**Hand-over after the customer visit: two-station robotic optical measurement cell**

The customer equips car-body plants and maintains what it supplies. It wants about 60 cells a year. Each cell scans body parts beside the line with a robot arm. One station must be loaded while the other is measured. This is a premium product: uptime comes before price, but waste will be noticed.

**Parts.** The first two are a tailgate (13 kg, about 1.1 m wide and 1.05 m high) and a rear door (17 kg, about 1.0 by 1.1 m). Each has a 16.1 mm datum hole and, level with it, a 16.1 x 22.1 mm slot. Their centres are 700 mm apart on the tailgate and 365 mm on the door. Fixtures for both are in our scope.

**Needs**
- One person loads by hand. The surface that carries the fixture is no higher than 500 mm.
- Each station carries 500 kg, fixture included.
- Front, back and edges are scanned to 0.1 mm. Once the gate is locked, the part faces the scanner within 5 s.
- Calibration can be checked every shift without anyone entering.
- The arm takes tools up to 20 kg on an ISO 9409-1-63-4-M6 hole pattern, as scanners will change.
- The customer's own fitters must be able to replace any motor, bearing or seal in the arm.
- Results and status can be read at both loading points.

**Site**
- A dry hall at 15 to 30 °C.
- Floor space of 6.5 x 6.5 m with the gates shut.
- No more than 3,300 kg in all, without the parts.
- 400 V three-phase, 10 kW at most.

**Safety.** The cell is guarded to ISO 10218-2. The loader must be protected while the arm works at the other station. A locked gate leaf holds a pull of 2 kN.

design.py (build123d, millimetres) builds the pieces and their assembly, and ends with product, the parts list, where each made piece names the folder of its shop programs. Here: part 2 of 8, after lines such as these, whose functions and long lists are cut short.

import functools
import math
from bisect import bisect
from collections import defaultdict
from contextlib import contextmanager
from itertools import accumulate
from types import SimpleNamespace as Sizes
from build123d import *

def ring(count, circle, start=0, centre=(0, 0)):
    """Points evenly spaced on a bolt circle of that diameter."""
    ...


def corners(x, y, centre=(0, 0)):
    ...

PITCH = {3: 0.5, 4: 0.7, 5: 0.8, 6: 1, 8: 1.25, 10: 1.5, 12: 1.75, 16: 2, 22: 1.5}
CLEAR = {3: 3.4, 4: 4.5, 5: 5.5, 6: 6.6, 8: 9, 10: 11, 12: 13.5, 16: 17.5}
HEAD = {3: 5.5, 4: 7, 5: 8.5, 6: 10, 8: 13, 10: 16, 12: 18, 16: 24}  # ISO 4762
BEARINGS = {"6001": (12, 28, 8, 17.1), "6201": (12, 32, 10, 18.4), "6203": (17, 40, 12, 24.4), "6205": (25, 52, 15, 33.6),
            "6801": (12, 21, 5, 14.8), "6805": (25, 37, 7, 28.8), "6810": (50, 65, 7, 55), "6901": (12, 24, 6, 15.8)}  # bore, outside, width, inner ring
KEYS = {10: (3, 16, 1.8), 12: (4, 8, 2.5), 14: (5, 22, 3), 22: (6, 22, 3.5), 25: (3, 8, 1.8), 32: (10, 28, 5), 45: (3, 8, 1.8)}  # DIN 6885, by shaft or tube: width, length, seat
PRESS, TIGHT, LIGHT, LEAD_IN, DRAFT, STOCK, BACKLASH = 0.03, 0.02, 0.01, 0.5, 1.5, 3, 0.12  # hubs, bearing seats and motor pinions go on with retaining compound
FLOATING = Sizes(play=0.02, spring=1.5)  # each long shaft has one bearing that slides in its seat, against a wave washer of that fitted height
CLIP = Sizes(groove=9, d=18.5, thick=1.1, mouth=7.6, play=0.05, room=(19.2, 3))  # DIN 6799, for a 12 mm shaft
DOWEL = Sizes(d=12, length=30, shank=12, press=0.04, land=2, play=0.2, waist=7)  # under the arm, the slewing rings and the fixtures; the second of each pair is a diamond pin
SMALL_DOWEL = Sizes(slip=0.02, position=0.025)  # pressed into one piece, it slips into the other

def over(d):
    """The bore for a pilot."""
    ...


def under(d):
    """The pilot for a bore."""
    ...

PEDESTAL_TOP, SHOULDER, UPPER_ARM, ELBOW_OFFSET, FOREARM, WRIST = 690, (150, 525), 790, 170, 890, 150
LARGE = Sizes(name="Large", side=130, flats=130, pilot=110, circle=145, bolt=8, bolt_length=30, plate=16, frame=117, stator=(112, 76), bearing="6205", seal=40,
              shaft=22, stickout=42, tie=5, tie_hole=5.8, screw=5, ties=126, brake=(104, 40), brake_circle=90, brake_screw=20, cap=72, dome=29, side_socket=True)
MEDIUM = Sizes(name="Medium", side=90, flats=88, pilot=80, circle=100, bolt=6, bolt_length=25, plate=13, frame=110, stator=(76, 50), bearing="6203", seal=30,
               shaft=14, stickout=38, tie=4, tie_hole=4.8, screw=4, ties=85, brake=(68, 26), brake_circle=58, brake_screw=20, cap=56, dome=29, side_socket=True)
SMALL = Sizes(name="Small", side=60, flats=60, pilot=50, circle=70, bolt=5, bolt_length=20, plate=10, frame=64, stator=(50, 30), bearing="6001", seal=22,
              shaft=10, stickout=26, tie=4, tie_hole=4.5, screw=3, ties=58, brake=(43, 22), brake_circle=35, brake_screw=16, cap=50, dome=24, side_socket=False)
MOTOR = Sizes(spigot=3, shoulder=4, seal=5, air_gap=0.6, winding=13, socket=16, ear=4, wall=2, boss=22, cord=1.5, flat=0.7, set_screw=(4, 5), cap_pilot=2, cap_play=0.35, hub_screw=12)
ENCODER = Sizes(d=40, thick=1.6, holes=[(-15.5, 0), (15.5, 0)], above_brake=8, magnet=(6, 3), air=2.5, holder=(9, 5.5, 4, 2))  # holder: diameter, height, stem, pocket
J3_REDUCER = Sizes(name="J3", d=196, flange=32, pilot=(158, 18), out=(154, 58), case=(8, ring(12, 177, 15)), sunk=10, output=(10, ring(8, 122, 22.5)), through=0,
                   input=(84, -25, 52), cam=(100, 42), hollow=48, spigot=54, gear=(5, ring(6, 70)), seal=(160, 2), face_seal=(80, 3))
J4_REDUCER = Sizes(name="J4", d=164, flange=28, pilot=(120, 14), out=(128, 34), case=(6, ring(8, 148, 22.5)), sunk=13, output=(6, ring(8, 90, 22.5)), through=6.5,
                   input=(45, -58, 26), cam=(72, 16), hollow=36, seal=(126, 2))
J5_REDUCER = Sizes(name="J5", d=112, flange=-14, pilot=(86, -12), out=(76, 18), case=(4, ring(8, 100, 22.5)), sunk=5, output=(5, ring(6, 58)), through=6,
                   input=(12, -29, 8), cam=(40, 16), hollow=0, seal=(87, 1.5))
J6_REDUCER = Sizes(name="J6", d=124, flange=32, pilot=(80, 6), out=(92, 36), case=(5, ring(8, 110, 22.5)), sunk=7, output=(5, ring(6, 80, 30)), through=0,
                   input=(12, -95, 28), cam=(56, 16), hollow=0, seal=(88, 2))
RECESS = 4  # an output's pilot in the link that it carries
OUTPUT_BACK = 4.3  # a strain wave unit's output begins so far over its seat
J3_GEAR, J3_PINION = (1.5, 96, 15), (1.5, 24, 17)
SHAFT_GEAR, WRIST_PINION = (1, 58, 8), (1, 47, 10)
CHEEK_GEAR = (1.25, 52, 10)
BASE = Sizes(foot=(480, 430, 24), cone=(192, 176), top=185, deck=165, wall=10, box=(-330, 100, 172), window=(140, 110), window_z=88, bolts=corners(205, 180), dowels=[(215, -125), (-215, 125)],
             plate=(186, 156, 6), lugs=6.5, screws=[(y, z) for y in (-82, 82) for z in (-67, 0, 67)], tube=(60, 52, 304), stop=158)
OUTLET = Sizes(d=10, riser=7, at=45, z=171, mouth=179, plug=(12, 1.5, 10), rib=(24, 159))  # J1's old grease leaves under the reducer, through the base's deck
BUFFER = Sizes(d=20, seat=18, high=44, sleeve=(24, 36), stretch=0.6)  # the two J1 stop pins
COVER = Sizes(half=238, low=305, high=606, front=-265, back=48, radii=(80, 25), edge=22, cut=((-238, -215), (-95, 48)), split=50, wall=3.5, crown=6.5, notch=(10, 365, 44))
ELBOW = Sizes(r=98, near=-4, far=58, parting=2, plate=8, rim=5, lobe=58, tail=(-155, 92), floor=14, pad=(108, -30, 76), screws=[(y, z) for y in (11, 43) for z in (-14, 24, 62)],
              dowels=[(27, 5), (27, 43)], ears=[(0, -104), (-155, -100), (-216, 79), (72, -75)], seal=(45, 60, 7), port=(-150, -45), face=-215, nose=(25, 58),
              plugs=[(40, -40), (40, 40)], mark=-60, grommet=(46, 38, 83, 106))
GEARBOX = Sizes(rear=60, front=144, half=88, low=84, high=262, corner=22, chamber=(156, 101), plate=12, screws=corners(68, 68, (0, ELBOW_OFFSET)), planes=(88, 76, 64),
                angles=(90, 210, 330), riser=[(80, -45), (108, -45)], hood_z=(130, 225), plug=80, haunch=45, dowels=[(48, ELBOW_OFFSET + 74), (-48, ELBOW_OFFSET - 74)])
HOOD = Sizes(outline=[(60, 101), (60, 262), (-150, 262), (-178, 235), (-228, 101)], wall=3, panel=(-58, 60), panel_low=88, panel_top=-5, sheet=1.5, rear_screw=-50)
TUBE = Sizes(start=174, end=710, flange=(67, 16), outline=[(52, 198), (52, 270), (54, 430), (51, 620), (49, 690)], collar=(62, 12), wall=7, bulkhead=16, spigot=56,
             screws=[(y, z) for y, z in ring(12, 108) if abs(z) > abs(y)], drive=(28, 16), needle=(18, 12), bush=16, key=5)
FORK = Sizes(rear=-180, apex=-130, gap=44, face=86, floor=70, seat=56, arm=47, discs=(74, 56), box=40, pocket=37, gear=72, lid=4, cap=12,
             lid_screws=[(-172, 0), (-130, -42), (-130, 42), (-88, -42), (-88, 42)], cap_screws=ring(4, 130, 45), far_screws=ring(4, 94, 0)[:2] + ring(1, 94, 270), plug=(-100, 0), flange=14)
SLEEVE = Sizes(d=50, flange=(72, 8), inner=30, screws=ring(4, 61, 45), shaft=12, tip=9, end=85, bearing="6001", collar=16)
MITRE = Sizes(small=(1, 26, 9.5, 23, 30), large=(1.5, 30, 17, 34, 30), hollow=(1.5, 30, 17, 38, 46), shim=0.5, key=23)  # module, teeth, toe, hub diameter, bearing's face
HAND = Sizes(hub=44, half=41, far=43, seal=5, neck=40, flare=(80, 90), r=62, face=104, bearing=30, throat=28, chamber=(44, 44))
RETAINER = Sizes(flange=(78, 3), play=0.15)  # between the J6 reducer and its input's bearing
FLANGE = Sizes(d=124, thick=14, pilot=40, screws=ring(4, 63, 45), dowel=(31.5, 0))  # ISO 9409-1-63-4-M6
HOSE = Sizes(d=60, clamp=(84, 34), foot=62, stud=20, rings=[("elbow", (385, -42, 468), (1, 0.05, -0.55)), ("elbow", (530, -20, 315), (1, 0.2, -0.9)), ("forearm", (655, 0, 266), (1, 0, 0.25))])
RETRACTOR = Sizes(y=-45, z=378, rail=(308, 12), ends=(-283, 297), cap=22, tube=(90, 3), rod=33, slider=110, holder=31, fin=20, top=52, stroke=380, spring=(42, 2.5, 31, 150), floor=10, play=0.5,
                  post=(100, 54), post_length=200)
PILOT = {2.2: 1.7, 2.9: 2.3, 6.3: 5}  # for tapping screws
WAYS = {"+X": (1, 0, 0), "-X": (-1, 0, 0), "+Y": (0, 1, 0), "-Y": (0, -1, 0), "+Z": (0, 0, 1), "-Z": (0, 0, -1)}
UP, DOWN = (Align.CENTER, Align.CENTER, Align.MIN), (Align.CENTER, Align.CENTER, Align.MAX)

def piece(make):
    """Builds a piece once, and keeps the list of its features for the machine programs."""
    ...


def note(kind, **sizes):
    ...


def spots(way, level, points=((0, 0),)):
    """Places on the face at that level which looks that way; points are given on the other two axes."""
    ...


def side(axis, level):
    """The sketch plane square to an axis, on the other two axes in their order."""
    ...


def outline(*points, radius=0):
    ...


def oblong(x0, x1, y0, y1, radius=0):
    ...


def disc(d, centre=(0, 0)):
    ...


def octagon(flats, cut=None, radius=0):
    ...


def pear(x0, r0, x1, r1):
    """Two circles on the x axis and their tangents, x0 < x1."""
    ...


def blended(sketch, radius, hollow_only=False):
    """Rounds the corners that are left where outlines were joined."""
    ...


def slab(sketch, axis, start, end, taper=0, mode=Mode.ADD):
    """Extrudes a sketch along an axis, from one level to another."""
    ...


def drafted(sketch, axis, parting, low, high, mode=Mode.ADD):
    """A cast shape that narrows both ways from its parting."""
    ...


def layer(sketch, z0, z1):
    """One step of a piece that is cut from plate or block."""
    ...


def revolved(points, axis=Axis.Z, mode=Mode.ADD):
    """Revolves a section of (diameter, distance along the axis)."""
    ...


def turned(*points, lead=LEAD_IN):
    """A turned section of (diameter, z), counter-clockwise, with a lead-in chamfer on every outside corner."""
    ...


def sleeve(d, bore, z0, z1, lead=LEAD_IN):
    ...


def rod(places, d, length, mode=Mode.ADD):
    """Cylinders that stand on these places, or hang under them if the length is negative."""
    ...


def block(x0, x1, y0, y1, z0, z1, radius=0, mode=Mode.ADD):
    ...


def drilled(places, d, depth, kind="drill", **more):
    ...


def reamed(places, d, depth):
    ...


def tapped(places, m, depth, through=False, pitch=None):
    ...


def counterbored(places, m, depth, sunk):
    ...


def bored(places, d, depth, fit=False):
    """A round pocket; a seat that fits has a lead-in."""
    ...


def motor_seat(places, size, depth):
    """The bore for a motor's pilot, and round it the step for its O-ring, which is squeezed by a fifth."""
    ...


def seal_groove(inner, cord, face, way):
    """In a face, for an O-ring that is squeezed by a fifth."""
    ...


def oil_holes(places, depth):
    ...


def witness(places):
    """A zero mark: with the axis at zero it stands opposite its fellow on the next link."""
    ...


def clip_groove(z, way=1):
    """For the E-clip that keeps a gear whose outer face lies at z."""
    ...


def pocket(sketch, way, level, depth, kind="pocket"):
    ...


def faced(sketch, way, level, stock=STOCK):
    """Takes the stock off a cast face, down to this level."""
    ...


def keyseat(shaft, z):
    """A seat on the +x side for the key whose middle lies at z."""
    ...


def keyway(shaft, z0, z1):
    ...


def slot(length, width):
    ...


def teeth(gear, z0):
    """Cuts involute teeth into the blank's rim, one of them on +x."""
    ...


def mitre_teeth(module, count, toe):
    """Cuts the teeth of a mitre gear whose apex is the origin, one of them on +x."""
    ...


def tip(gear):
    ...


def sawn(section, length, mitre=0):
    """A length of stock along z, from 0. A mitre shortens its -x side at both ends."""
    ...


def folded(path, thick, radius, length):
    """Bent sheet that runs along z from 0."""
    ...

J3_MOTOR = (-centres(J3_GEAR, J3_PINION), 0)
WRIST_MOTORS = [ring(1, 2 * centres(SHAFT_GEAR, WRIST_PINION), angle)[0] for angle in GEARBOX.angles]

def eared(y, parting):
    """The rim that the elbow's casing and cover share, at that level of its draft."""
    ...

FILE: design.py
@functools.cache
def elbow_pattern():
    x, low, high = ELBOW.pad
    with BuildPart() as part:
        loft([eared(y, ELBOW.parting) for y in (ELBOW.near - STOCK, ELBOW.parting, ELBOW.plate)], ruled=True)
        slab(blended(disc(2 * ELBOW.r - 1) + pear(J3_MOTOR[0], ELBOW.lobe, 0, ELBOW.lobe + 10), 12), "Y", ELBOW.parting, ELBOW.far + STOCK, DRAFT - 0.4)
        drafted(oblong(40, x + STOCK + 1, low, high, 6), "Y", ELBOW.parting, ELBOW.near - STOCK, ELBOW.far + STOCK)
        slab(disc(J3_REDUCER.pilot[0] - 8), "Y", ELBOW.far + STOCK, ELBOW.floor + STOCK, 3, Mode.SUBTRACT)
    return part.part


@piece
def make_elbow_casing():
    (x, low, high), (d, seal, seal_width), (pilot, deep) = ELBOW.pad, ELBOW.seal, J3_REDUCER.pilot
    with BuildPart() as part:
        add(elbow_pattern())
        faced(oblong(-252, x + 6, -118, 100), "-Y", ELBOW.near)
        motor_seat(spots("-Y", ELBOW.near, [J3_MOTOR]), MEDIUM, MOTOR.spigot + 1)
        bored(spots("-Y", ELBOW.near + MOTOR.spigot + 1, [J3_MOTOR]), tip(J3_PINION) + 7, MEDIUM.stickout - MOTOR.spigot + 1)
        tapped(spots("-Y", ELBOW.near, ring(4, MEDIUM.circle, 45, J3_MOTOR)), MEDIUM.bolt, 13.5)
        tapped(spots("-Y", ELBOW.near, ELBOW.ears), 5, ELBOW.plate - ELBOW.near, through=True)
        oil_holes(spots("-Y", ELBOW.near, ELBOW.plugs), ELBOW.floor - ELBOW.near)
        faced(oblong(J3_MOTOR[0] - ELBOW.lobe, x + 6, -ELBOW.r, ELBOW.r), "+Y", ELBOW.far)
        bored(spots("+Y", ELBOW.far), over(pilot), deep + 1, fit=True)
        bored(spots("+Y", ELBOW.far - deep - 1), tip(J3_GEAR) + 5, ELBOW.far - deep - 1 - ELBOW.floor)
        bored(spots("+Y", ELBOW.floor), seal, seal_width, fit=True)
        bored(spots("+Y", ELBOW.floor - seal_width), d + 2, ELBOW.floor - seal_width - ELBOW.near)
        tapped(spots("+Y", ELBOW.far, J3_REDUCER.case[1]), J3_REDUCER.case[0], 15)
        faced(oblong(ELBOW.near - 2, ELBOW.far + 2, low - 2, high + 2), "+X", x, STOCK + 1)
        tapped(spots("+X", x, ELBOW.screws), 8, 16)
        reamed(spots("+X", x, ELBOW.dowels), 8, 11)
        witness([Rot(0, -ELBOW.mark, 0) * spots("+X", ELBOW.r - 0.5, [(ELBOW.far - 8, 0)])[0]])
    return part.part


@functools.cache
def elbow_cover_body(inset):
    (tail, r), (nose, small), crown = ELBOW.tail, ELBOW.nose, inset and COVER.crown
    middle, top = 0.65 * inset + 0.35 * crown, 0.9 * crown
    with BuildPart() as part:
        loft([side("Y", ELBOW.near) * pear(tail, r - 1 - inset, 0, ELBOW.r - 2 - inset), side("Y", -90) * pear(tail, r - 3 - middle, nose / 2, small + 22 - middle),
              side("Y", ELBOW.face + crown) * pear(tail, r - 6 - top, nose, small - top)])
        fillet(part.faces().sort_by(Axis.Y)[0].edges(), 16 - top)
    return part.part


@functools.cache
def elbow_cover_pattern():
    with BuildPart() as part:
        add(elbow_cover_body(0))
        loft([eared(y, ELBOW.near) for y in (ELBOW.near, ELBOW.near - ELBOW.rim)], ruled=True)
    return part.part


@functools.cache
def elbow_port():
    """The harness's way is open to the rim, so that the cover draws off past it."""
    (x, y), (d, _, low, high) = ELBOW.port, ELBOW.grommet
    with BuildPart() as part:
        slab(Pos(x, y) * Rot(0, 0, 90) * pear(0, d / 2, -y, d / 2 + 1), "Z", low - 13, high)
    return part.part


@piece
def make_hood_grommet():
    """Is slit, to go round the harness; its tongue fills the cover's port."""
    d, bore, low, high = ELBOW.grommet
    with BuildPart() as part:
        slab(disc(d), "Z", 0, high - low)
        block(-d / 2, d / 2, 0, ELBOW.near - ELBOW.port[1], 0, 12)
        slab(disc(bore) + oblong(-0.25, 0.25, 0, d), "Z", 0, high - low, mode=Mode.SUBTRACT)
    return part.part


@piece
def make_elbow_cover():
    with BuildPart() as part:
        add(elbow_cover_pattern())
        add(elbow_cover_body(COVER.wall), mode=Mode.SUBTRACT)
        drilled(spots("-Y", ELBOW.near - ELBOW.rim, ELBOW.ears), CLEAR[5], ELBOW.rim)
        add(elbow_port(), mode=Mode.SUBTRACT)
    return part.part


def gearbox_outline(inset=0, low=None):
    return oblong(inset - GEARBOX.half, GEARBOX.half - inset, low or GEARBOX.low, GEARBOX.high - inset, GEARBOX.corner - inset)


@piece
def make_wrist_gearbox():
    """Drawn with the forearm's direction as z."""
    (x, low, _), (chamber, wall), axis = ELBOW.pad, GEARBOX.chamber, [(0, ELBOW_OFFSET)]
    (m, bolts), half = J4_REDUCER.case, GEARBOX.half
    with BuildPart() as part:
        layer(gearbox_outline(), GEARBOX.rear, x)
        layer(outline((ELBOW.near - 10, low), (ELBOW.far + 10, low), (half, GEARBOX.haunch), (half, GEARBOX.high), (-half, GEARBOX.high), (-half, GEARBOX.haunch), radius=GEARBOX.corner), x, GEARBOX.front)
        bored(spots("-Z", GEARBOX.rear, axis), chamber, wall - GEARBOX.rear)
        tapped(spots("-Z", GEARBOX.rear, GEARBOX.screws), 6, 15)
        reamed(spots("-Z", GEARBOX.rear, GEARBOX.dowels), 6, 9)  # they centre the motor plate
        bored(spots("+Z", GEARBOX.front, axis), over(J4_REDUCER.pilot[0]), GEARBOX.front - wall, fit=True)
        tapped(spots("+Z", GEARBOX.front, [(u, ELBOW_OFFSET + v) for u, v in bolts]), m, 12)
        drilled(spots("+Z", GEARBOX.front, ELBOW.screws), CLEAR[8], GEARBOX.front - x)
        reamed(spots("+Z", GEARBOX.front, ELBOW.dowels), 8 + SMALL_DOWEL.slip, GEARBOX.front - x)
        tapped(spots("+Y", GEARBOX.high, [(y, x) for x, y in GEARBOX.riser]), 8, 15)
        oil_holes(spots("+X", GEARBOX.half, [(ELBOW_OFFSET, GEARBOX.plug)]), 12)
        witness(spots("+Y", GEARBOX.high + 1, [(0, GEARBOX.front - 6)]))
    return part.part


@piece
def make_motor_plate():
    rear, motors = GEARBOX.rear - GEARBOX.plate, [(y, ELBOW_OFFSET + z) for y, z in WRIST_MOTORS]
    _, seat, width, _ = BEARINGS["6901"]
    with BuildPart() as part:
        layer(gearbox_outline(HOOD.wall + 0.3, GEARBOX.low + 4), rear, GEARBOX.rear)
        motor_seat(spots("-Z", rear, motors), SMALL, GEARBOX.plate)
        bored(spots("+Z", GEARBOX.rear, [(0, ELBOW_OFFSET)]), seat + FLOATING.play, width + FLOATING.spring, fit=True)
        tapped(spots("+Z", GEARBOX.rear, [p for centre in motors for p in ring(4, SMALL.circle, 45, centre)]), SMALL.bolt, GEARBOX.plate, through=True)
        drilled(spots("+Z", GEARBOX.rear, GEARBOX.screws), CLEAR[6], GEARBOX.plate)
        reamed(spots("+Z", GEARBOX.rear, GEARBOX.dowels), 6 + SMALL_DOWEL.slip, 8)
        for way in ("+X", "-X"):
            tapped(spots(way, sum(WAYS[way]) * (GEARBOX.half - HOOD.wall - 0.3), [(z, rear + GEARBOX.plate / 2) for z in GEARBOX.hood_z]), 4, 10)
    return part.part


@functools.cache
def hood_body(inset):
    with BuildPart() as part:
        flank = outline(*[(x + 60 * (x > 0), z) for x, z in HOOD.outline]).wire()
        slab(Face(flank.offset_2d(-inset, Kind.INTERSECTION) if inset else flank), "Y", inset - GEARBOX.half, GEARBOX.half - inset)
        fillet([e for e in part.edges() if e.center().Z > HOOD.outline[0][1] + 20 and e.center().X < 100 and abs(e.center().Y) > 50], GEARBOX.corner - inset)
    return part.part


@piece
def make_motor_hood():
    (low, _), screw = HOOD.panel, GEARBOX.rear - GEARBOX.plate / 2
    with BuildPart() as part:
        add(hood_body(0))
        add(hood_body(HOOD.wall), mode=Mode.SUBTRACT)
        block(GEARBOX.rear - 0.3, 200, -100, 100, 0, 300, mode=Mode.SUBTRACT)
        block(GEARBOX.rear - GEARBOX.plate - 8, 200, -100, 100, 0, HOOD.outline[0][1] + 10, mode=Mode.SUBTRACT)
        rod(spots("+Y", HOOD.wall - GEARBOX.half, [(HOOD.rear_screw, z) for z in GEARBOX.hood_z]), 11, 4.5)
        pocket(oblong(low + 18, screw - 14, 118, 236, 8), "-Y", -GEARBOX.half, HOOD.wall)
        drilled(spots("-Y", -GEARBOX.half, [(screw, z) for z in GEARBOX.hood_z]), CLEAR[4], HOOD.wall)
        drilled(spots("+Y", GEARBOX.half, [(screw, z) for z in GEARBOX.hood_z]), CLEAR[4], HOOD.wall)
        drilled(spots("-Y", -GEARBOX.half, [(HOOD.rear_screw, z) for z in GEARBOX.hood_z]), PILOT[2.9], HOOD.wall + 4.5)
        # The floor is slotted from the front, so that the hood slides off past the harness
        pocket(Pos(ELBOW.port[0] + 120, ELBOW.port[1]) * slot(240 + ELBOW.grommet[0] + 1, ELBOW.grommet[0] + 1), "-Z", HOOD.outline[0][1], HOOD.wall)
    return part.part


@piece
def make_service_panel():
    """Drawn with the forearm's direction as z."""
    (low, high), y, z = HOOD.panel, -GEARBOX.half - HOOD.sheet, GEARBOX.high + HOOD.sheet
    with BuildPart() as part:
        folded([(HOOD.panel_top, z), (y, z), (y, HOOD.panel_low)], HOOD.sheet, GEARBOX.corner, high - low)
        drilled(spots("-X", y, [(h, GEARBOX.rear - GEARBOX.plate / 2 - low) for h in GEARBOX.hood_z]), CLEAR[4], HOOD.sheet)
        drilled(spots("-X", y, [(h, HOOD.rear_screw - low) for h in GEARBOX.hood_z]), CLEAR[3], HOOD.sheet)
    return part.part


# ================================================================ forearm (along z) and wrist (origin on J5, x along the forearm)
@functools.cache
def forearm_pattern():
    (root, thick), (collar, length), start, end = TUBE.flange, TUBE.collar, TUBE.start - STOCK - 1, TUBE.end + RECESS + STOCK + 1
    (r0, z0), (r1, z1), a, b = TUBE.outline[0], TUBE.outline[-1], TUBE.start + RECESS + thick, TUBE.end - length
    with BuildPart() as part:
        with BuildSketch(Plane.XZ):
            with BuildLine():
                Polyline((r0, z0), (root + 2, a + 1.5), (root + 2, start - 1), (0, start - 1), (0, end + 1), (collar + 2, end + 1), (collar + 2, b - 1.5), (r1 + 1, b - 4), (r1, z1))
                Spline(*TUBE.outline)
            make_face()
        revolve(axis=Axis.Z)
        slab(Rot(0, 0, 90) * lozenge(start, end), "X", -100, 100, mode=Mode.INTERSECT)
    return part.part


@functools.cache
def forearm_room():
    low, high, (r0, _), (r1, _) = TUBE.start + TUBE.bulkhead + RECESS, TUBE.end - TUBE.bulkhead, TUBE.outline[0], TUBE.outline[-1]
    with BuildPart() as part:
        revolved([(0, TUBE.start - 10), (28, TUBE.start - 10), (28, low), (2 * (r0 - TUBE.wall), low + 20), (2 * (TUBE.outline[2][0] - TUBE.wall), TUBE.outline[2][1]),
                  (2 * (r1 - TUBE.wall), high - 20), (28, high), (28, TUBE.end + 15), (0, TUBE.end + 15)])
    return part.part


def forearm_skims():
    """What the lathe takes off the casting at its two ends: sections of (diameter, z)."""
    (root, thick), (collar, length), (_, seat, width, _), (r0, z0), (r1, _) = TUBE.flange, TUBE.collar, BEARINGS["6805"], TUBE.outline[0], TUBE.outline[-1]
    a, b, face, nose, recess = TUBE.start + RECESS + thick, TUBE.end - length, TUBE.start + RECESS, TUBE.end + RECESS, over(J4_REDUCER.out[0])
    slide, floor = seat + FLOATING.play, face + width + FLOATING.spring
    rear = Sizes(face=TUBE.start, outside=[(2 * root - 1, TUBE.start), (2 * root, TUBE.start + LEAD_IN), (2 * root, a)], neck=(a, z0 + 1, 2 * r0 + 1),
                 inside=[(recess + 1, TUBE.start), (recess, TUBE.start + LEAD_IN), (recess, face), (seat + 1, face), (slide, face + LEAD_IN), (slide, floor), (seat - 4, floor), (seat - 4, a + 5)])
    front = Sizes(face=nose, outside=[(under(TUBE.spigot) - 1, nose), (under(TUBE.spigot), nose - LEAD_IN), (under(TUBE.spigot), TUBE.end), (2 * collar - 1, TUBE.end), (2 * collar, TUBE.end - LEAD_IN), (2 * collar, b)],
                  neck=(b, b - 5, 2 * r1 + 2), inside=[(seat + 1, nose), (seat - TIGHT, nose - LEAD_IN), (seat - TIGHT, nose - width), (seat - 4, nose - width), (seat - 4, b - 9)])
    return rear, front


@piece
def make_forearm():
    (_, thick), (_, length), (m, bolts) = TUBE.flange, TUBE.collar, J4_REDUCER.output
    with BuildPart() as part:
        add(forearm_pattern())
        add(forearm_room(), mode=Mode.SUBTRACT)
        for end, out in zip(forearm_skims(), (-10, 10)):
            shoulder, reach, neck = end.neck
            revolved([(0, end.face + out), (0, end.inside[-1][1]), *end.inside[::-1], *end.outside, (neck, shoulder), (neck, reach), (160, reach), (160, end.face + out)], mode=Mode.SUBTRACT)
        tapped(spots("-Z", TUBE.start + RECESS, bolts), m, thick - 2)
        tapped(spots("+Z", TUBE.end, TUBE.screws), 6, length, through=True)
        witness(spots("+Y", TUBE.flange[0] + 1, [(0, TUBE.start + 8)]))
    return part.part


def cheek(r, inset=0):
    return blended(disc(2 * (r - inset)) + pear(FORK.apex, FORK.arm - inset, 0, FORK.arm - inset + 0.5), 14)


def lozenge(a, b, reach=100):
    """A section that is widest, from a to b, at z = 0 and drafted above and below."""
    lean = reach * math.tan(math.radians(DRAFT))
    return outline((a, 0), (a + lean, -reach), (b - lean, -reach), (b, 0), (b - lean, reach), (a + lean, reach))


@functools.cache
def fork_pattern():
    wide, collar, seat, flat = FORK.face + STOCK + 2, 2 * TUBE.collar[0], FORK.rear + FORK.flange + STOCK, FORK.box + 0.4
    with BuildPart() as part:
        for sign, r in zip((-1, 1), FORK.discs):
            slab(cheek(r), "Y", sign * FORK.gap, sign * wide)
        slab(lozenge(-wide, -FORK.gap) + lozenge(FORK.gap, wide), "X", -200, 100, mode=Mode.INTERSECT)
        slab(disc(2 * FORK.box, (FORK.apex, 0)), "Y", -FORK.gap - 5, FORK.gap + 5)
        with BuildPart():
            revolved([(0, FORK.rear - 5), (collar, FORK.rear - 5), (collar, FORK.rear + 16), (2 * FORK.box - 8, FORK.apex + 4), (0, FORK.apex + 4)], Axis.X)
            for sign in (-1, 1):  # room for the screws to the forearm, which are driven from between the cheeks
                slab(outline((seat + 1, sign * flat), (0, sign * flat), (0, sign * (flat + 30)), (seat, sign * (flat + 30))), "Y", -wide, wide, mode=Mode.SUBTRACT)
        slab(lozenge(FORK.rear - STOCK - 1.5, 100), "Y", -100, 100, mode=Mode.INTERSECT)
    return part.part


def gear_well(r=0):
    return blended(disc(2 * r) + pear(FORK.apex, FORK.pocket, 0, FORK.pocket + 0.1), 10) if r else Pos(FORK.apex / 2, 0) * slot(2 * FORK.pocket - FORK.apex, 2 * FORK.pocket)


@piece
def make_wrist_fork():
    (flange, thick), (m, bolts), apex, idler = SLEEVE.flange, J5_REDUCER.case, (FORK.apex, 0), (FORK.apex / 2, 0)
    with BuildPart() as part:
        add(fork_pattern())
        for way, r, sleeves in (("-Y", FORK.discs[0], [apex]), ("+Y", FORK.discs[1], [apex, (0, 0)])):
            sign = sum(WAYS[way])
            faced(oblong(FORK.rear, r, -r, r), way, sign * FORK.face, STOCK + 2)
            pocket(gear_well(J5_REDUCER.d / 2 + 1 if sign < 0 else 0), way, sign * FORK.face, FORK.face - FORK.floor)
            bored(spots(way, sign * FORK.floor, sleeves), flange + 0.5, thick)
            for centre in sleeves:
                bored(spots(way, sign * (FORK.floor - thick), [centre]), over(SLEEVE.d), FORK.floor - thick - (0 if centre[0] else FORK.gap), fit=True)
                tapped(spots(way, sign * (FORK.floor - thick), [(centre[0] + u, v) for u, v in SLEEVE.screws]), 4, 9.5)
            reamed(spots(way, sign * FORK.floor, [idler]), SLEEVE.shaft, 19)
            tapped(spots(way, sign * FORK.face, FORK.lid_screws + (FORK.cap_screws if sign < 0 else FORK.far_screws)), 4, 10)
        bored(spots("-Y", -FORK.floor), J5_REDUCER.d + 0.5, FORK.floor - FORK.seat)
        bored(spots("-Y", -FORK.seat), over(J5_REDUCER.pilot[0]), FORK.seat - FORK.gap, fit=True)
        tapped(spots("-Y", -FORK.seat, bolts), m, FORK.seat - FORK.gap, through=True)
        faced(oblong(-64, 64, -64, 64), "-X", FORK.rear, STOCK + 2)
        bored(spots("-X", FORK.rear), TUBE.spigot, FORK.apex - FORK.rear - 6, fit=True)
        drilled(spots("-X", FORK.rear, TUBE.screws), CLEAR[6], FORK.flange)
        for sign in (-1, 1):  # the flange is faced from behind for the screws' heads
            x, z = FORK.rear + FORK.flange, sign * (FORK.box + 1)
            note("undercut", way="-X", ends=[(x, y, z) for y in (-FORK.face, FORK.face)], out=(0, 0, sign), width=2 * STOCK, depth=TUBE.collar[0] - abs(z))
            block(x, x + 2 * STOCK, -FORK.face, FORK.face, *sorted((z, 2 * z)), mode=Mode.SUBTRACT)
        witness(spots("+Z", FORK.discs[1] + 1, [(0, FORK.gap + 7)]))
    return part.part


@piece
def make_cheek_lid(far):
    with BuildPart() as part:
        layer(cheek(FORK.discs[far], 0.5), 0, FORK.lid)
        drilled(spots("+Z", FORK.lid, FORK.lid_screws + (FORK.far_screws if far else FORK.cap_screws)), CLEAR[4], FORK.lid)
        if far:
            oil_holes(spots("+Z", FORK.lid, [FORK.plug]), FORK.lid)
        else:
            drilled(spots("+Z", FORK.lid), J5_REDUCER.d, FORK.lid)
    return part.part


@piece
def make_wrist_cap():
    d = 2 * FORK.discs[0]
    with BuildPart() as part:
        turned((0, FORK.cap - 4), (J5_REDUCER.d, FORK.cap - 4), (J5_REDUCER.d, 0), (d, 0), (d, FORK.cap - 3), (d - 6, FORK.cap), (60, FORK.cap), (56, FORK.cap + 2), (0, FORK.cap + 2))
        counterbored(spots("+Z", FORK.cap, FORK.cap_screws), 4, FORK.cap, 4.5)
    return part.part


@functools.cache
def hand_pattern():
    (a, b), wide = HAND.flare, HAND.half + STOCK + 1
    with BuildPart() as part:
        slab(disc(2 * HAND.hub), "Y", -wide, wide)
        slab(lozenge(-wide, wide), "X", -50, 50, mode=Mode.INTERSECT)
        revolved([(0, 0), (2 * HAND.neck - 6, 0), (2 * HAND.neck, a), (2 * HAND.r, b), (2 * HAND.r, HAND.face + 6), (0, HAND.face + 6)], Axis.X)
        slab(lozenge(-60, HAND.face + STOCK + 1.5), "Y", -100, 100, mode=Mode.INTERSECT)
    return part.part


@piece
def make_wrist_body():
    seat, small, pilot, (chamber, floor) = BEARINGS["6810"][1], BEARINGS["6201"][1], J6_REDUCER.pilot[0], HAND.chamber
    deep = J6_REDUCER.pilot[1] + RETAINER.flange[1]
    with BuildPart() as part:
        add(hand_pattern())
        for way, face in (("-Y", HAND.half), ("+Y", HAND.far)):
            pocket(disc(2 * HAND.hub + 4), way, sum(WAYS[way]) * (HAND.half + 5), HAND.half + 5 - face)
        bored(spots("-Y", -HAND.half), over(J5_REDUCER.out[0]), 3, fit=True)
        tapped(spots("-Y", 3 - HAND.half, J5_REDUCER.output[1]), J5_REDUCER.output[0], 12)
        bored(spots("+Y", HAND.far), seat - TIGHT, HAND.far - SLEEVE.inner, fit=True)  # for the bearing, and outside it the lip seal
        bored(spots("+Y", SLEEVE.inner), seat - 6, 5)
        bored(spots("+Y", SLEEVE.inner - 5), 34, SLEEVE.inner - 5 + 17)
        faced(oblong(-HAND.r, HAND.r, -HAND.r, HAND.r), "+X", HAND.face, STOCK + 2)
        bored(spots("+X", HAND.face), over(pilot), deep + 1, fit=True)
        bored(spots("+X", HAND.face - deep - 1), chamber, HAND.face - deep - 1 - floor)
        bored(spots("+X", floor), small + FLOATING.play, floor - HAND.bearing, fit=True)  # its shoulder is the datum for the mitre gear's shim
        bored(spots("+X", HAND.bearing), HAND.throat, HAND.bearing - 8)
        tapped(spots("+X", HAND.face, J6_REDUCER.case[1]), J6_REDUCER.case[0], 11.5)
        witness(spots("+Z", HAND.hub + 1, [(0, HAND.far - 7)]) + spots("+Z", HAND.r + 1, [(HAND.face - 6, 0)]))
    return part.part


@piece
def make_tool_flange():
    """Its face is that of ISO 9409-1-63-4-M6; z = 0 lies on the reducer's output."""
    (m, bolts), face, recess = J6_REDUCER.output, WRIST - HAND.face - J6_REDUCER.out[1], over(J6_REDUCER.out[0])
    with BuildPart() as part:
        turned((FLANGE.pilot, 0), (recess, 0), (recess, face - FLANGE.thick + 0.5), (FLANGE.d, face - FLANGE.thick + 0.5), (FLANGE.d, face), (FLANGE.pilot, face))
        counterbored(spots("+Z", face, bolts), m, face, 5)
        tapped(spots("+Z", face, FLANGE.screws), 6, face, through=True)
        reamed(spots("+Z", face, [FLANGE.dowel]), 6, face)
        witness(spots("+Y", FLANGE.d / 2 + 1, [(0, face - FLANGE.thick / 2)]))
    return part.part


# ================================================================ servo motors
def stack(size):
    """Levels along a motor: frame's front and rear, shield's back, its pilot's face, brake's back, board, shaft's end."""
    front, rear = size.plate, size.plate + size.frame
    back = rear + size.plate
    brake = back + MOTOR.cap_pilot + size.brake[1]
    board = brake + ENCODER.above_brake
    return Sizes(front=front, rear=rear, back=back, pilot=back + MOTOR.cap_pilot, brake=brake, board=board, end=board - ENCODER.air - ENCODER.magnet[1] - ENCODER.holder[1] + ENCODER.holder[3])


def ties(size):
    return ring(4, size.ties, 22.5)


def cap_screws(size):
    return ring(2, size.ties, 67.5)


def encoder_socket(size):
    """On the cap's end; the long motors have it on the cap's side, and so stay under their covers."""
    top = stack(size).brake + size.dome
    return spots("+Y", size.cap / 2, [(0, top - MOTOR.boss / 2)])[0] if size.side_socket else Pos(0, 0, top)


@piece
def make_motor_flange(size):
    (_, seat, width, _), half, top = BEARINGS[size.bearing], size.side / 2, size.plate + MOTOR.spigot
    with BuildPart() as part:
        layer(disc(size.pilot), -MOTOR.spigot, 0)
        layer(oblong(-half, half, -half, half, size.bolt), 0, size.plate)
        layer(disc(under(size.stator[0])), size.plate, top)
        bored(spots("+Z", top), seat - TIGHT, width, fit=True)
        bored(spots("+Z", top - width), size.seal, top - width + MOTOR.spigot, fit=True)
        drilled(spots("+Z", size.plate, ring(4, size.circle, 45)), CLEAR[size.bolt], size.plate)
        blind = size.ties - size.tie < size.pilot + 4  # where it would pass the O-ring by
        tapped(spots("+Z", size.plate, ties(size)), size.tie, size.plate - 4.5 if blind else size.plate, through=not blind)
    return part.part


@piece
def make_motor_frame(size):
    corner, bore = size.flats / math.cos(math.pi / 8), size.stator[0]
    with BuildPart() as part:
        sawn({"type": "polygon", "outline": ring(8, corner, 22.5), "holes": [ring(24, bore - 2)]}, size.frame)
        bored(spots("+Z", size.frame), bore, size.frame, fit=True)
        drilled(spots("+Z", size.frame, ties(size)), size.tie_hole, size.frame)
        tapped(spots("+X", size.flats / 2, [(0, size.frame - 15)]), MOTOR.socket, (size.flats - bore) / 2 + 2, through=True, pitch=1.5)
    return part.part


@piece
def make_motor_shield(size):
    (_, seat, width, _), top = BEARINGS[size.bearing], size.plate + MOTOR.cap_pilot
    deep = width + FLOATING.spring
    with BuildPart() as part:
        layer(disc(under(size.stator[0])), -MOTOR.spigot, 0)
        layer(octagon(size.flats), 0, size.plate)
        layer(disc(size.stator[0] - 2 * MOTOR.wall - MOTOR.cap_play), size.plate, top)  # centres the encoder's printed cap
        bored(spots("-Z", -MOTOR.spigot), seat + FLOATING.play, deep, fit=True)
        bored(spots("-Z", deep - MOTOR.spigot), size.seal, top + MOTOR.spigot - deep)
        drilled(spots("+Z", size.plate, ties(size)), CLEAR[size.tie], size.plate)
        tapped(spots("+Z", size.plate, cap_screws(size)), size.screw, size.plate, through=True)
        tapped(spots("+Z", top, ring(3, size.brake_circle, 60)), size.screw, top + MOTOR.spigot, through=True)
        drilled(spots("+Z", top, ring(1, size.brake_circle + 3)), 4, top + MOTOR.spigot)  # the brake's leads
    return part.part


def key_at(size):
    return 2 + KEYS[size.shaft][1] / 2 - size.stickout


@piece
def make_motor_shaft(size):
    (d, _, width, _), z = BEARINGS[size.bearing], stack(size)
    a, b, end = z.front + MOTOR.spigot, z.rear - MOTOR.spigot, z.end
    with BuildPart() as part:
        turned((0, -size.stickout), (size.shaft, -size.stickout), (size.shaft, -MOTOR.shoulder), (d, -MOTOR.shoulder), (d, a), (d + 5, a), (d + 5, a + 2), (d + 10, a + 2), (d + 10, a + MOTOR.winding),
               (d + 5, a + MOTOR.winding), (d + 5, b), (d, b), (d, b + width), (d - 2, b + width), (d - 2, end), (0, end), lead=0.4)
        keyseat(size.shaft, key_at(size))
        pocket(oblong(-13, 13, z.pilot + 1, end + 8, 4), "+X", d / 2 - 1, MOTOR.flat)  # drives the brake's hub
        drilled(spots("+Z", end), ENCODER.magnet[0] + 0.05, ENCODER.holder[2] + 0.5, "sink")
    return part.part


@piece
def make_magnet_holder():
    """Brass, to keep the encoder's magnet away from the steel shaft."""
    (d, high, stem, deep), magnet = ENCODER.holder, ENCODER.magnet[0]
    with BuildPart() as part:
        turned((0, -stem), (magnet, -stem), (magnet, 0), (d, 0), (d, high), (0, high), lead=0.3)
        drilled(spots("+Z", high), magnet + 0.05, deep, "sink")
    return part.part


@piece
def make_stator(size):
    (d, bore), length, head = size.stator, size.frame - 2 * MOTOR.spigot, MOTOR.winding
    with BuildPart() as part:
        turned((bore + 5, 1), (d - 7, 1), (d - 7, head), (d, head), (d, length - head), (d - 9, length - head), (d - 9, length - 4), (bore + 5, length - 4), (bore + 5, length - head),
               (bore, length - head), (bore, head), (bore + 5, head), lead=1)
        with Locations((0, 0, head)), PolarLocations(bore / 2, 12):
            Box(6, 1.5, length - 2 * head, align=UP, mode=Mode.SUBTRACT)
    return part.part


@piece
def make_rotor(size):
    d, length = size.stator[1] - 2 * MOTOR.air_gap, size.frame - 2 * MOTOR.spigot - 2 * MOTOR.winding
    with BuildPart() as part:
        sleeve(d, BEARINGS[size.bearing][0] + 5 - PRESS, 0, length)
        with PolarLocations(d / 2, 8):
            Box(3, 1.5, length, align=UP, mode=Mode.SUBTRACT)
    return part.part


@piece
def make_brake(size):
    (d, high), hub = size.brake, BEARINGS[size.bearing][0] + 5
    with BuildPart() as part:
        turned((hub, 0), (d, 0), (d, high), (hub, high), (hub, 7.2), (size.brake_circle - 2 * size.screw, 7.2), (size.brake_circle - 2 * size.screw, 3.8), (hub, 3.8))
        counterbored(spots("+Z", high, ring(3, size.brake_circle, 60)), size.screw, high, high - size.brake_screw + 2 * size.screw)
    return part.part


@piece
def make_brake_disc(size):
    shaft, rim = BEARINGS[size.bearing][0] - 2, size.brake_circle - 2 * size.screw - 1
    with BuildPart() as part:
        turned((shaft - PRESS, 1), (shaft + 6, 1), (shaft + 6, 4), (rim, 4), (rim, 7), (shaft + 6, 7), (shaft + 6, 15), (shaft - PRESS, 15))
        slab(disc(shaft + 1) & oblong(shaft / 2 - MOTOR.flat, shaft, -shaft, shaft), "Z", 1, 15)
    return part.part


@piece
def make_encoder_cap(size):
    d, wall, brake = size.stator[0], MOTOR.wall, MOTOR.cap_pilot + size.brake[1]
    high, board, top = brake + 2, brake + ENCODER.above_brake + ENCODER.thick, brake + size.dome
    with BuildPart() as part:
        revolved([(0, 0), (d, 0), (d, high + wall), (size.cap - 0.5, high + wall + 3), (size.cap - 1, top - 2), (size.cap - 5, top), (0, top)])
        slab(Rot(0, 0, 67.5) * slot(size.ties + 2 * size.screw, 2 * size.screw + 2) & octagon(size.flats), "Z", 0, MOTOR.ear)
        revolved([(0, 0), (d - 2 * wall, 0), (d - 2 * wall, high), (size.cap - 1 - 2 * wall, high + 3), (size.cap - 1 - 2 * wall, top - 5), (0, top - 5)], mode=Mode.SUBTRACT)
        rod(spots("+Z", board, ENCODER.holes), 5.5, top - 4 - board)
        drilled(spots("-Z", board, ENCODER.holes), PILOT[2.2], 7)
        drilled(spots("+Z", MOTOR.ear, cap_screws(size)), CLEAR[size.screw], MOTOR.ear)
        if size.side_socket:
            block(-MOTOR.boss / 2, MOTOR.boss / 2, size.cap / 2 - 5, size.cap / 2, high + 3, top)
        drilled([Pos(0, 0, -stack(size).back) * encoder_socket(size)], MOTOR.socket - 1.2, 5)
    return part.part


@piece
def make_encoder_board():
    with BuildPart() as part:
        layer(disc(ENCODER.d), 0, ENCODER.thick)
        drilled(spots("+Z", ENCODER.thick, ENCODER.holes), 2.4, ENCODER.thick)
    return part.part


# ================================================================ reducers and gears
@piece
def make_reducer_case(size):
    (pilot, deep), bore, (m, bolts) = size.pilot, size.out[0] + 0.4, size.case
    low, high = sorted((0, size.flange))
    with BuildPart() as part:
        sleeve(size.d, bore, low, high, 1)
        if pilot > bore:
            sleeve(pilot, bore, *sorted((0, -deep)))
        else:
            sleeve(pilot, pilot - 16, -deep, 0)
            sleeve(size.d - 4, pilot - 16, 0, 4, 0)
        if hasattr(size, "gear"):
            sleeve(pilot - 2, size.input[0] + 0.4, -deep, 3 - deep, 0)
        places = spots("+Z" if size.flange > 0 else "-Z", size.flange, bolts)
        counterbored(places, m, abs(size.flange), size.sunk) if size.sunk else drilled(places, CLEAR[m], abs(size.flange))
        seal_groove(*size.seal, 0, size.flange)
    return part.part


@piece
def make_reducer_output(size):
    (d, face), (m, bolts), (shaft, _, end), (cam, length) = size.out, size.output, size.input, size.cam
    back = OUTPUT_BACK if size.pilot[0] < d else min(size.flange + 1, 3.3 - size.pilot[1])
    shoulder = end - length - math.copysign(0.2, cam - shaft)
    with BuildPart() as part:
        turned((shaft + 0.4, back), (d, back), (d, face), (size.hollow, face), (size.hollow, end + 0.2), (cam + 0.4, end + 0.2), (cam + 0.4, shoulder), (shaft + 0.4, shoulder))
        if size.through:
            counterbored(spots("-Z", back, bolts), m, face - back, size.through)
        else:
            tapped(spots("+Z", face, bolts), m, max(2 * m, 13))
        if hasattr(size, "face_seal"):
            seal_groove(*size.face_seal, face, -1)
        if hasattr(size, "channel"):  # leads the grease from the bore to the outlet
            reach, wide, deep = size.channel
            block(-wide / 2, wide / 2, -reach, reach, face - deep, face, 3, Mode.SUBTRACT)
    return part.part


@piece
def make_reducer_input(size):
    (d, start, end), (cam, length) = size.input, size.cam
    with BuildPart() as part:
        turned((size.hollow, start), (d, start), (d, end - length), (cam, end - length), (cam, end), (size.hollow, end))
        if hasattr(size, "gear"):
            sleeve(size.spigot, size.hollow, start - 8, start + 1)
            tapped(spots("-Z", start, size.gear[1]), size.gear[0], 2.5 * size.gear[0])
        elif size is J5_REDUCER:
            seat = FORK.seat - FORK.gear
            sleeve(SLEEVE.collar, d, seat, seat + 2.5, 0)
            keyseat(d, seat - CHEEK_GEAR[2] / 2)
            clip_groove(seat - CHEEK_GEAR[2], -1)
        elif size is J6_REDUCER:
            seat = HAND.bearing + BEARINGS["6201"][2] - HAND.face
            sleeve(SLEEVE.collar, d, seat, seat + 6, 0)
            keyseat(d, MITRE.key - HAND.face)
        elif d in KEYS:
            keyseat(d, start + 6.5)
        else:  # a loose input gear, which slips on the motor's shaft and is plugged in with it
            drilled(spots("-Z", start), LARGE.shaft + TIGHT, 40)
            keyway(LARGE.shaft, start, start + 40)
            tapped(spots("-X", -d / 2, [(0, start + MOTOR.hub_screw)]), MOTOR.set_screw[0], (d - LARGE.shaft) / 2 + 1, through=True)
    return part.part


@piece
def make_centre_gear(gear, reducer):
    (module, count, width), (m, bolts) = gear, reducer.gear
    bore, rim, web = over(reducer.spigot), module * (count - 12), width - m - 0.5
    with BuildPart() as part:
        turned((bore, 0), (tip(gear), 0), (tip(gear), width), (rim, width), (rim, web), (bore, web))
        drilled(spots("+Z", web, bolts), CLEAR[m], web)
        teeth(gear, 0)
    return part.part

@piece
def make_gear(gear, bore, hub=0, fit=PRESS):
    """Teeth from z = 0, and above them a hub of that length with a set screw."""
    (module, count, width), (m, _) = gear, MOTOR.set_screw
    d, inside = min(module * (count - 4), 2 * bore), bore - (LIGHT if hub else fit)
    with BuildPart() as part:
        turned((inside, 0), (tip(gear), 0), (tip(gear), width), *([(d, width), (d, width + hub)] if hub else []), (inside, width + hub), lead=0.4)
        if bore in KEYS:
            keyway(bore, 0, width + hub)
        if hub:
            tapped(spots("-X", -d / 2, [(0, width + hub - 5)]), m, (d - bore) / 2 + 1, through=True)
        teeth(gear, 0)
    return part.part


@piece
def make_mitre_gear(sizes, bore, fit=0):
    """The apex is at the origin, and the hub's back bears through a shim on a bearing's inner ring."""
    module, count, toe, hub, face = sizes
    heel, rise, back = module * count / 2, module / math.sqrt(2), face - MITRE.shim
    crest, foot = (2 * (heel + rise), heel - rise), (2 * (heel - 1.5 * rise), heel + 1.5 * rise)
    near_crest, near_foot = ((d * toe / heel, z * toe / heel) for d, z in (crest, foot))
    inside = bore - fit
    with BuildPart() as part:
        turned((inside, near_foot[1]), near_foot, near_crest, crest, foot, (hub, foot[1]), (hub, back - 1), (bore + 3, back - 1), (bore + 3, back), (inside, back), lead=0)
        if fit:
            keyway(bore, 0, back)
        else:  # a push fit: the keyway ends in the hub, short of the teeth, and a set screw keeps the gear on
            keyway(bore, MITRE.key - KEYS[bore][1] / 2 - 0.5, back)
            tapped(spots("-X", -hub / 2, [(0, MITRE.key)]), MOTOR.set_screw[0], (hub - bore) / 2 + 1, through=True)
        mitre_teeth(module, count, toe)  # the spiral teeth are drawn straight
    return part.part


def drive_ends():
    """Where the J5 tube and the J6 shaft begin and end, along the forearm."""
    apex = FOREARM + FORK.apex
    return (GEARBOX.planes[1] - 2, apex - MITRE.small[4]), (GEARBOX.rear - BEARINGS["6901"][2] - 0.5, apex - SLEEVE.tip)


def shaft_clips():
    """The E-clips that the J6 gear, and through a shim the front bearing, stop on: the place along the forearm, and the side that the clip lies on."""
    (_, tube_end), _ = drive_ends()
    return (GEARBOX.planes[2] + SHAFT_GEAR[2], 1), (tube_end - BEARINGS["6801"][2] - MITRE.shim, -1)


@piece
def make_drive_tube():
    ((start, end), _), (d, bore), (needle, deep), (seat, _, width, _) = drive_ends(), TUBE.drive, TUBE.needle, BEARINGS["6805"]
    a, b, needle = TUBE.start + RECESS + width, TUBE.end + RECESS - width, needle - TIGHT
    _, front, short, _ = BEARINGS["6801"]
    with BuildPart() as part:
        turned((needle, start), (seat, start), (seat, a), (d, a), (d, b), (seat, b), (seat, end), (front - TIGHT, end), (front - TIGHT, end - short),
               (CLIP.room[0], end - short), (CLIP.room[0], end - short - CLIP.room[1]), (bore, end - short - CLIP.room[1]), (bore, start + deep), (needle, start + deep), lead=0.4)
        keyseat(seat, GEARBOX.planes[1] + SHAFT_GEAR[2] / 2)
        keyseat(seat, b + width + TUBE.key)
    return part.part


@piece
def make_drive_shaft():
    _, (start, end) = drive_ends()
    with BuildPart() as part:
        sawn({"type": "round", "d": SLEEVE.shaft}, end - start)
        chamfer(part.edges().filter_by(GeomType.CIRCLE), LEAD_IN)
        for shoulder, way in shaft_clips():
            clip_groove(shoulder - start, way)
        keyseat(SLEEVE.shaft, GEARBOX.planes[2] + SHAFT_GEAR[2] / 2 - start)
        keyseat(SLEEVE.shaft, end - start + SLEEVE.tip - MITRE.key)
    return part.part


@piece
def make_gear_sleeve():
    """Its lip takes the mitre gear's thrust."""
    (flange, thick), (_, seat, _, _) = SLEEVE.flange, BEARINGS[SLEEVE.bearing]
    with BuildPart() as part:
        turned((seat - TIGHT, SLEEVE.inner), (SLEEVE.d, SLEEVE.inner), (SLEEVE.d, FORK.floor - thick), (flange, FORK.floor - thick), (flange, FORK.floor), (seat - 4, FORK.floor),
               (seat - 4, FORK.floor - 2), (seat - TIGHT, FORK.floor - 2))
        counterbored(spots("+Z", FORK.floor, SLEEVE.screws), 4, thick, 4.2)
    return part.part


@piece
def make_bearing_spacer():
    _, seat, width, _ = BEARINGS[SLEEVE.bearing]
    with BuildPart() as part:
        sleeve(seat - 0.2, seat - 4, 0, FORK.floor - SLEEVE.inner - 2 - 2 * width, 0.3)
    return part.part


@piece
def make_bearing_retainer():
    """The J6 reducer's pilot holds it, and with it the outer ring of the input's bearing, to the shoulder in the wrist body."""
    (_, seat, width, _), (flange, thick) = BEARINGS["6201"], RETAINER.flange
    length = HAND.face - J6_REDUCER.pilot[1] - HAND.bearing - width - RETAINER.play
    with BuildPart() as part:
        turned((seat - 6, 0), (seat - 0.1, 0), (seat - 0.1, length - thick), (flange, length - thick), (flange, length), (seat - 6, length))
    return part.part


@piece
def make_cross_shaft():
    """Its collar bears on the outer bearing, and the cheek gear slips on against it."""
    d, under_collar = SLEEVE.shaft, FORK.floor - 2
    with BuildPart() as part:
        turned((0, SLEEVE.tip), (d + LIGHT, SLEEVE.tip), (d + LIGHT, under_collar), (SLEEVE.collar, under_collar), (SLEEVE.collar, FORK.gear), (d, FORK.gear), (d, SLEEVE.end), (0, SLEEVE.end), lead=0.4)
        clip_groove(FORK.gear + CHEEK_GEAR[2])
        keyseat(d, MITRE.key)
        keyseat(d, FORK.gear + CHEEK_GEAR[2] / 2)
    return part.part


@piece
def make_stop_buffer():
    """A ductile pin in a socket. Its sleeve cushions a slow touch; in a crash both pins bend, take up 900 J, and are renewed."""
    with BuildPart() as part:
        turned((0, -BUFFER.seat), (BUFFER.d + PRESS, -BUFFER.seat), (BUFFER.d + PRESS, BUFFER.high), (0, BUFFER.high), lead=1)
    return part.part


# ================================================================ standard parts
@piece
def make_screw(m, length, standard="ISO4762"):
    head, high = (HEAD[m], m) if standard == "ISO4762" else (1.9 * m, 0.55 * m) if standard == "ISO7380" else (1.9 * m, 0.83 * m)
    crown = {"ISO4762": (0.08 * m, 0.1 * m), "ISO7380": (0.5 * m, 0.4 * m), "TAPPING": (0.32 * m, 0.4 * m)}[standard]
    point = (0.4 * m, 0.8 * m) if standard == "TAPPING" else (min(0.12 * m, 0.6),) * 2
    with BuildPart() as part:
        revolved([(0, -length), (m - 2 * point[0], -length), (m, point[1] - length), (m, 0), (head, 0), (head, high - crown[1]), (head - 2 * crown[0], high), (0, high)])
        slab(outline(*ring(6, 0.9 * m if standard == "ISO4762" else 0.65 * m)), "Z", 0.45 * high, high, mode=Mode.SUBTRACT)
    return part.part


@piece
def make_set_screw(m, length):
    with BuildPart() as part:
        revolved([(0, -length), (0.77 * m, -length), (m, 0.12 * m - length), (m, 0), (0, 0)])
        slab(outline(*ring(6, 0.577 * m)), "Z", -0.5 * m, 0, mode=Mode.SUBTRACT)
    return part.part


@piece
def make_ring(d, bore, width, lead=0.3):
    with BuildPart() as part:
        sleeve(d, bore, 0, width, lead) if bore else turned((0, 0), (d, 0), (d, width), (0, width), lead=lead)
    return part.part


@piece
def make_diamond_pin():
    """The shank is pressed in. The head bears on two lands, and is relieved along x, toward the round dowel."""
    d, head, land, waist = DOWEL.d + DOWEL.press, DOWEL.d - DOWEL.play, DOWEL.land / 2, DOWEL.waist / 2
    across = math.sqrt(head ** 2 / 4 - land ** 2)
    with BuildPart() as part:
        turned((0, 0), (d, 0), (d, DOWEL.shank), (head, DOWEL.shank), (head, DOWEL.length), (0, DOWEL.length), lead=1.2)
        for sign in (-1, 1):
            relief = outline(*[(sign * x, y) for x, y in ((land, d), (land, across), (waist, 0), (land, -across), (land, -d), (d, -d), (d, d))])
            slab(relief, "Z", DOWEL.shank, DOWEL.length, mode=Mode.SUBTRACT)
    return part.part


@piece
def make_bearing_ring(number, outer):
    bore, d, width, inner = BEARINGS[number]
    ball = (inner - bore) / 5
    race = [(inner, 0), (inner, width / 2 - ball), (inner - 2 * ball, width / 2), (inner, width / 2 + ball), (inner, width)]
    with BuildPart() as part:
        if outer:
            turned((d, 0), (d, width), *[(u + 0.2, z) for u, z in race[::-1]], lead=0.3)
        else:
            turned(*race, (bore, width), (bore, 0), lead=0)
    return part.part


@piece
def make_lip_seal(bore, d, width):
    """Its open side, with the lip, looks along -z, toward the grease."""
    with BuildPart() as part:
        revolved([(bore, 0), (bore + 3, 0), (bore + 4, width - 1.5), (d - 2.5, width - 1.5), (d - 2.5, 0), (d, 0), (d, width), (bore + 2, width), (bore, 0.3 * width)])
    return part.part


def make_wave_washer(number):
    seat = BEARINGS[number][1]
    return make_ring(seat - 0.6, seat - 5.6, FLOATING.spring, 0)  # drawn flat, at its fitted height


def make_shim(bore):
    return make_ring(bore + 3, bore + 0.1, MITRE.shim, 0)


@piece
def make_clip():
    with BuildPart() as part:
        slab(disc(CLIP.d) - disc(CLIP.groove) - oblong(0, CLIP.d, -CLIP.mouth / 2, CLIP.mouth / 2), "Z", 0, CLIP.thick)
    return part.part


@piece
def make_o_ring(bore, cord):
    with BuildPart() as part:
        Torus((bore + cord) / 2, cord / 2)
    return part.part


@piece
def make_key(shaft):
    width, length, depth = KEYS[shaft]
    with BuildPart() as part:
        slab(Rot(0, 0, 90) * slot(length, width), "X", shaft / 2 - depth, shaft / 2 - depth + min(width, 8))
    return part.part


def stud(d, length, pitch=None, z=0):
    """A male thread that hangs under z."""
    note("stud", place=Pos(0, 0, z), d=d, depth=length, pitch=pitch or PITCH[d])
    rod([Pos(0, 0, z)], d, -length)


@piece
def make_socket(coupling, pitch):
    with BuildPart() as part:
        slab(outline(*ring(6, 21)), "Z", 0, 3)
        stud(MOTOR.socket, 4.5, pitch)
        stud(coupling, 9, 1, 12)
        drilled(spots("+Z", 12), coupling - 3, 8)
        block(coupling / 2 - 2.5, coupling / 2 - 1, -1, 1, 4, 12)
    return part.part


@piece
def make_plug(coupling):
    """An angled plug with its coupling nut; the cable leaves along +x."""
    with BuildPart() as part:
        turned((0, 4), (coupling + 4, 4), (coupling + 4, 15), (coupling + 2, 16), (coupling + 2, 32), (0, 32), lead=1)
        rod(spots("+X", 0, [(0, 24)]), 13, 18)
        tapped(spots("-Z", 4), coupling, 8.5, through=True, pitch=1)
        drilled(spots("+X", 18, [(0, 24)]), 9, 8)
    return part.part


@piece
def make_oil_plug():
    with BuildPart() as part:
        turned((0, 0), (14, 0), (14, 3), (0, 3))
        stud(10, 5, 1)
        slab(outline(*ring(6, 5.8)), "Z", 0.5, 3, mode=Mode.SUBTRACT)
    return part.part


@piece
def make_outlet_plug():  # its taper is left out
    m, pitch, length = OUTLET.plug
    with BuildPart() as part:
        stud(m, length, pitch)
        slab(outline(*ring(6, 6.9)), "Z", -5, 0, mode=Mode.SUBTRACT)
    return part.part


@piece
def make_grommet(hole, bore, sheet, slit=False):
    with BuildPart() as part:
        turned((bore, -1), (hole + 1.5, -1), (hole + 1.5, 0), (hole, 0), (hole, sheet), (hole + 10, sheet), (hole + 10, sheet + 4), (bore, sheet + 4), lead=0)
        if slit:
            block(-0.25, 0.25, 0, hole, -1, sheet + 4, mode=Mode.SUBTRACT)
    return part.part


POWER_CONNECTOR = Sizes(x=45, cut_out=82, holes=103)  # heavy-duty connector, size 16B: cut-out 82 x 35, holes 103 x 32
SIGNAL_CONNECTOR = Sizes(x=-45, cut_out=60, holes=83)  # size 10B: cut-out 60 x 35, holes 83 x 32
CONNECTORS, BATTERY_SCREWS = [POWER_CONNECTOR, SIGNAL_CONNECTOR], [(0, -62), (0, 62)]
CONNECTOR_SCREWS = [p for size in CONNECTORS for p in corners(16, size.holes / 2, (size.x, 0))]


@piece
def make_connector_plate():
    wide, high, thick = BASE.plate
    with BuildPart() as part:
        layer(oblong(-wide / 2, wide / 2, -high / 2, high / 2, 8), 0, thick)
        drilled(spots("+Z", thick, BASE.screws), CLEAR[6], thick)
        for size in CONNECTORS:
            pocket(oblong(size.x - 17.5, size.x + 17.5, -size.cut_out / 2, size.cut_out / 2, 3), "+Z", thick, thick)
        tapped(spots("+Z", thick, CONNECTOR_SCREWS + BATTERY_SCREWS), 4, thick, through=True)
        drilled(spots("+Z", thick), 8, thick)
    return part.part


@piece
def make_base_connector(size):
    half, insert = size.holes / 2, size.cut_out / 2 - 2
    with BuildPart() as part:
        block(-21.5, 21.5, -half - 5, half + 5, 0, BASE.lugs, 4)
        block(-21.5, 21.5, 5 - half, half - 5, BASE.lugs, 78, 6)
        block(-24, 24, -6, 6, 20, 40, 2)
        block(-16, 16, -insert, insert, -14, 0, 2)
        drilled(spots("+Z", BASE.lugs, corners(16, half)), CLEAR[4], BASE.lugs)
    return part.part


@piece
def make_battery_box():
    with BuildPart() as part:
        block(-8, 8, -68, 68, 0, BASE.lugs, 4)
        block(-17, 17, -55, 55, 0, 64, 6)
        drilled(spots("+Z", BASE.lugs, BATTERY_SCREWS), CLEAR[4], BASE.lugs)
    return part.part


@piece
def make_earth_stud():
    """A weld-on plate with its stud, ring lug, lock washer and nut; the wire leaves along +x."""
    with BuildPart() as part:
        block(-30, 30, -14, 14, 0, 2, 7)
        rod([Pos(0, 0, 0)], 6, 18)
        rod([Pos(0, 0, 0)], 12, 4)
        slab(pear(0, 6, 16, 3), "Z", 4, 6)
        slab(outline(*ring(6, 11.5)), "Z", 6, 12)
    return part.part


# ================================================================ hose pack: the retractor's pieces lie along z, with +y up
RAIL_TOP = sum(RETRACTOR.rail)
CAP_SCREWS = [-20, 20]
CAP_MIDDLES = [RETRACTOR.ends[0] + RETRACTOR.cap / 2, RETRACTOR.ends[1] - RETRACTOR.cap / 2]
RETRACTOR_ROOM = RETRACTOR.ends[1] - RETRACTOR.ends[0] - 2 * RETRACTOR.cap
CAP_SPIGOT = 12
TUBE_SCREW = CAP_SPIGOT / 2 + 0.5  # from a cap's face: these screws keep the slotted tube, and with it the slider, from turning


@piece
def make_riser():
    (x0, _), (x1, _) = GEARBOX.riser
    with BuildPart() as part:
        sawn({"type": "rect", "w": 50, "h": 40}, RETRACTOR.rail[0] - GEARBOX.high)
        drilled(spots("+Z", RETRACTOR.rail[0] - GEARBOX.high, [((x0 - x1) / 2, 0), ((x1 - x0) / 2, 0)]), CLEAR[8], RETRACTOR.rail[0] - GEARBOX.high)
    return part.part


@piece
def make_retractor_rail():
    (start, end), y, (px, py), thick = RETRACTOR.ends, RETRACTOR.y, RETRACTOR.post, RETRACTOR.rail[1]
    with BuildPart() as part:
        layer(blended(oblong(start, end, y - 34, y + 34) + oblong(px - 24, px + 24, y, py + 22), 10), 0, thick)
        drilled(spots("+Z", thick, GEARBOX.riser), CLEAR[8], thick)
        drilled(spots("+Z", thick, [(x, y + v) for x in CAP_MIDDLES for v in CAP_SCREWS]), CLEAR[6], thick)
        drilled(spots("+Z", thick, [RETRACTOR.post]), CLEAR[10], thick)
    return part.part


@piece
def make_retractor_cap():
    (d, wall), drop = RETRACTOR.tube, RETRACTOR.z - RAIL_TOP
    with BuildPart() as part:
        layer(blended(disc(d + 4) + oblong(-30, 30, -drop, 0) + oblong(-18, 18, 0, RETRACTOR.top + 1), 6.5, True), -RETRACTOR.cap, 0)
        layer(disc(d - 2 * wall - 0.4), 0, CAP_SPIGOT)
        counterbored(spots("-Z", -RETRACTOR.cap), 10, RETRACTOR.cap + CAP_SPIGOT, 10)
        tapped(spots("-Y", -drop, [(x, -RETRACTOR.cap / 2) for x in CAP_SCREWS]), 6, 15)
        tapped(spots("+Y", RETRACTOR.top + 1, [(0, -RETRACTOR.cap / 2)]), 10, HOSE.stud + 3)
        for way in ("-X", "+X"):
            tapped(spots(way, sum(WAYS[way]) * (d / 2 - wall - 0.2), [(0, TUBE_SCREW)]), 4, 10)
    return part.part


@piece
def make_retractor_tube():
    (d, wall), half = RETRACTOR.tube, RETRACTOR.fin / 2 + 0.5
    with BuildPart() as part:
        sawn({"type": "tube", "d": d, "wall": wall}, RETRACTOR_ROOM - 0.4)
        pocket(oblong(-half, half, -14, CAP_SPIGOT + RETRACTOR.slider + RETRACTOR.stroke + 3.8, 6.5), "+Y", d / 2, wall + 3)
        for way in ("-X", "+X"):
            drilled(spots(way, sum(WAYS[way]) * d / 2, [(0, z - 0.2) for z in (TUBE_SCREW, RETRACTOR_ROOM - TUBE_SCREW)]), CLEAR[4], wall + 0.5)
    return part.part


@piece
def make_retractor_rod():
    length = RETRACTOR_ROOM - 2 * CAP_SPIGOT
    with BuildPart() as part:
        sawn({"type": "round", "d": RETRACTOR.rod}, length)
        tapped(spots("+Z", length) + spots("-Z", 0), 10, 23)
    return part.part


@piece
def make_retractor_slider():
    d, wall = RETRACTOR.tube
    with BuildPart() as part:
        shape = blended((disc(d - 2 * wall - RETRACTOR.play) & oblong(-d, d, -d, d / 3)) + oblong(-RETRACTOR.fin / 2, RETRACTOR.fin / 2, 0, RETRACTOR.top + 14), 9) & oblong(-d, d, -d, RETRACTOR.top + 1)
        for z in (0, RETRACTOR.slider / 2):  # a half is milled from each end
            layer(shape, z, z + RETRACTOR.slider / 2)
        bored(spots("+Z", RETRACTOR.slider), RETRACTOR.spring[0] + 2, RETRACTOR.slider - RETRACTOR.floor, fit=True)  # the spring nests in it
        bored(spots("-Z", 0), RETRACTOR.rod + RETRACTOR.play, RETRACTOR.floor, fit=True)
        tapped(spots("+Y", RETRACTOR.top + 1, [(0, RETRACTOR.holder)]), 10, HOSE.stud + 3)
    return part.part
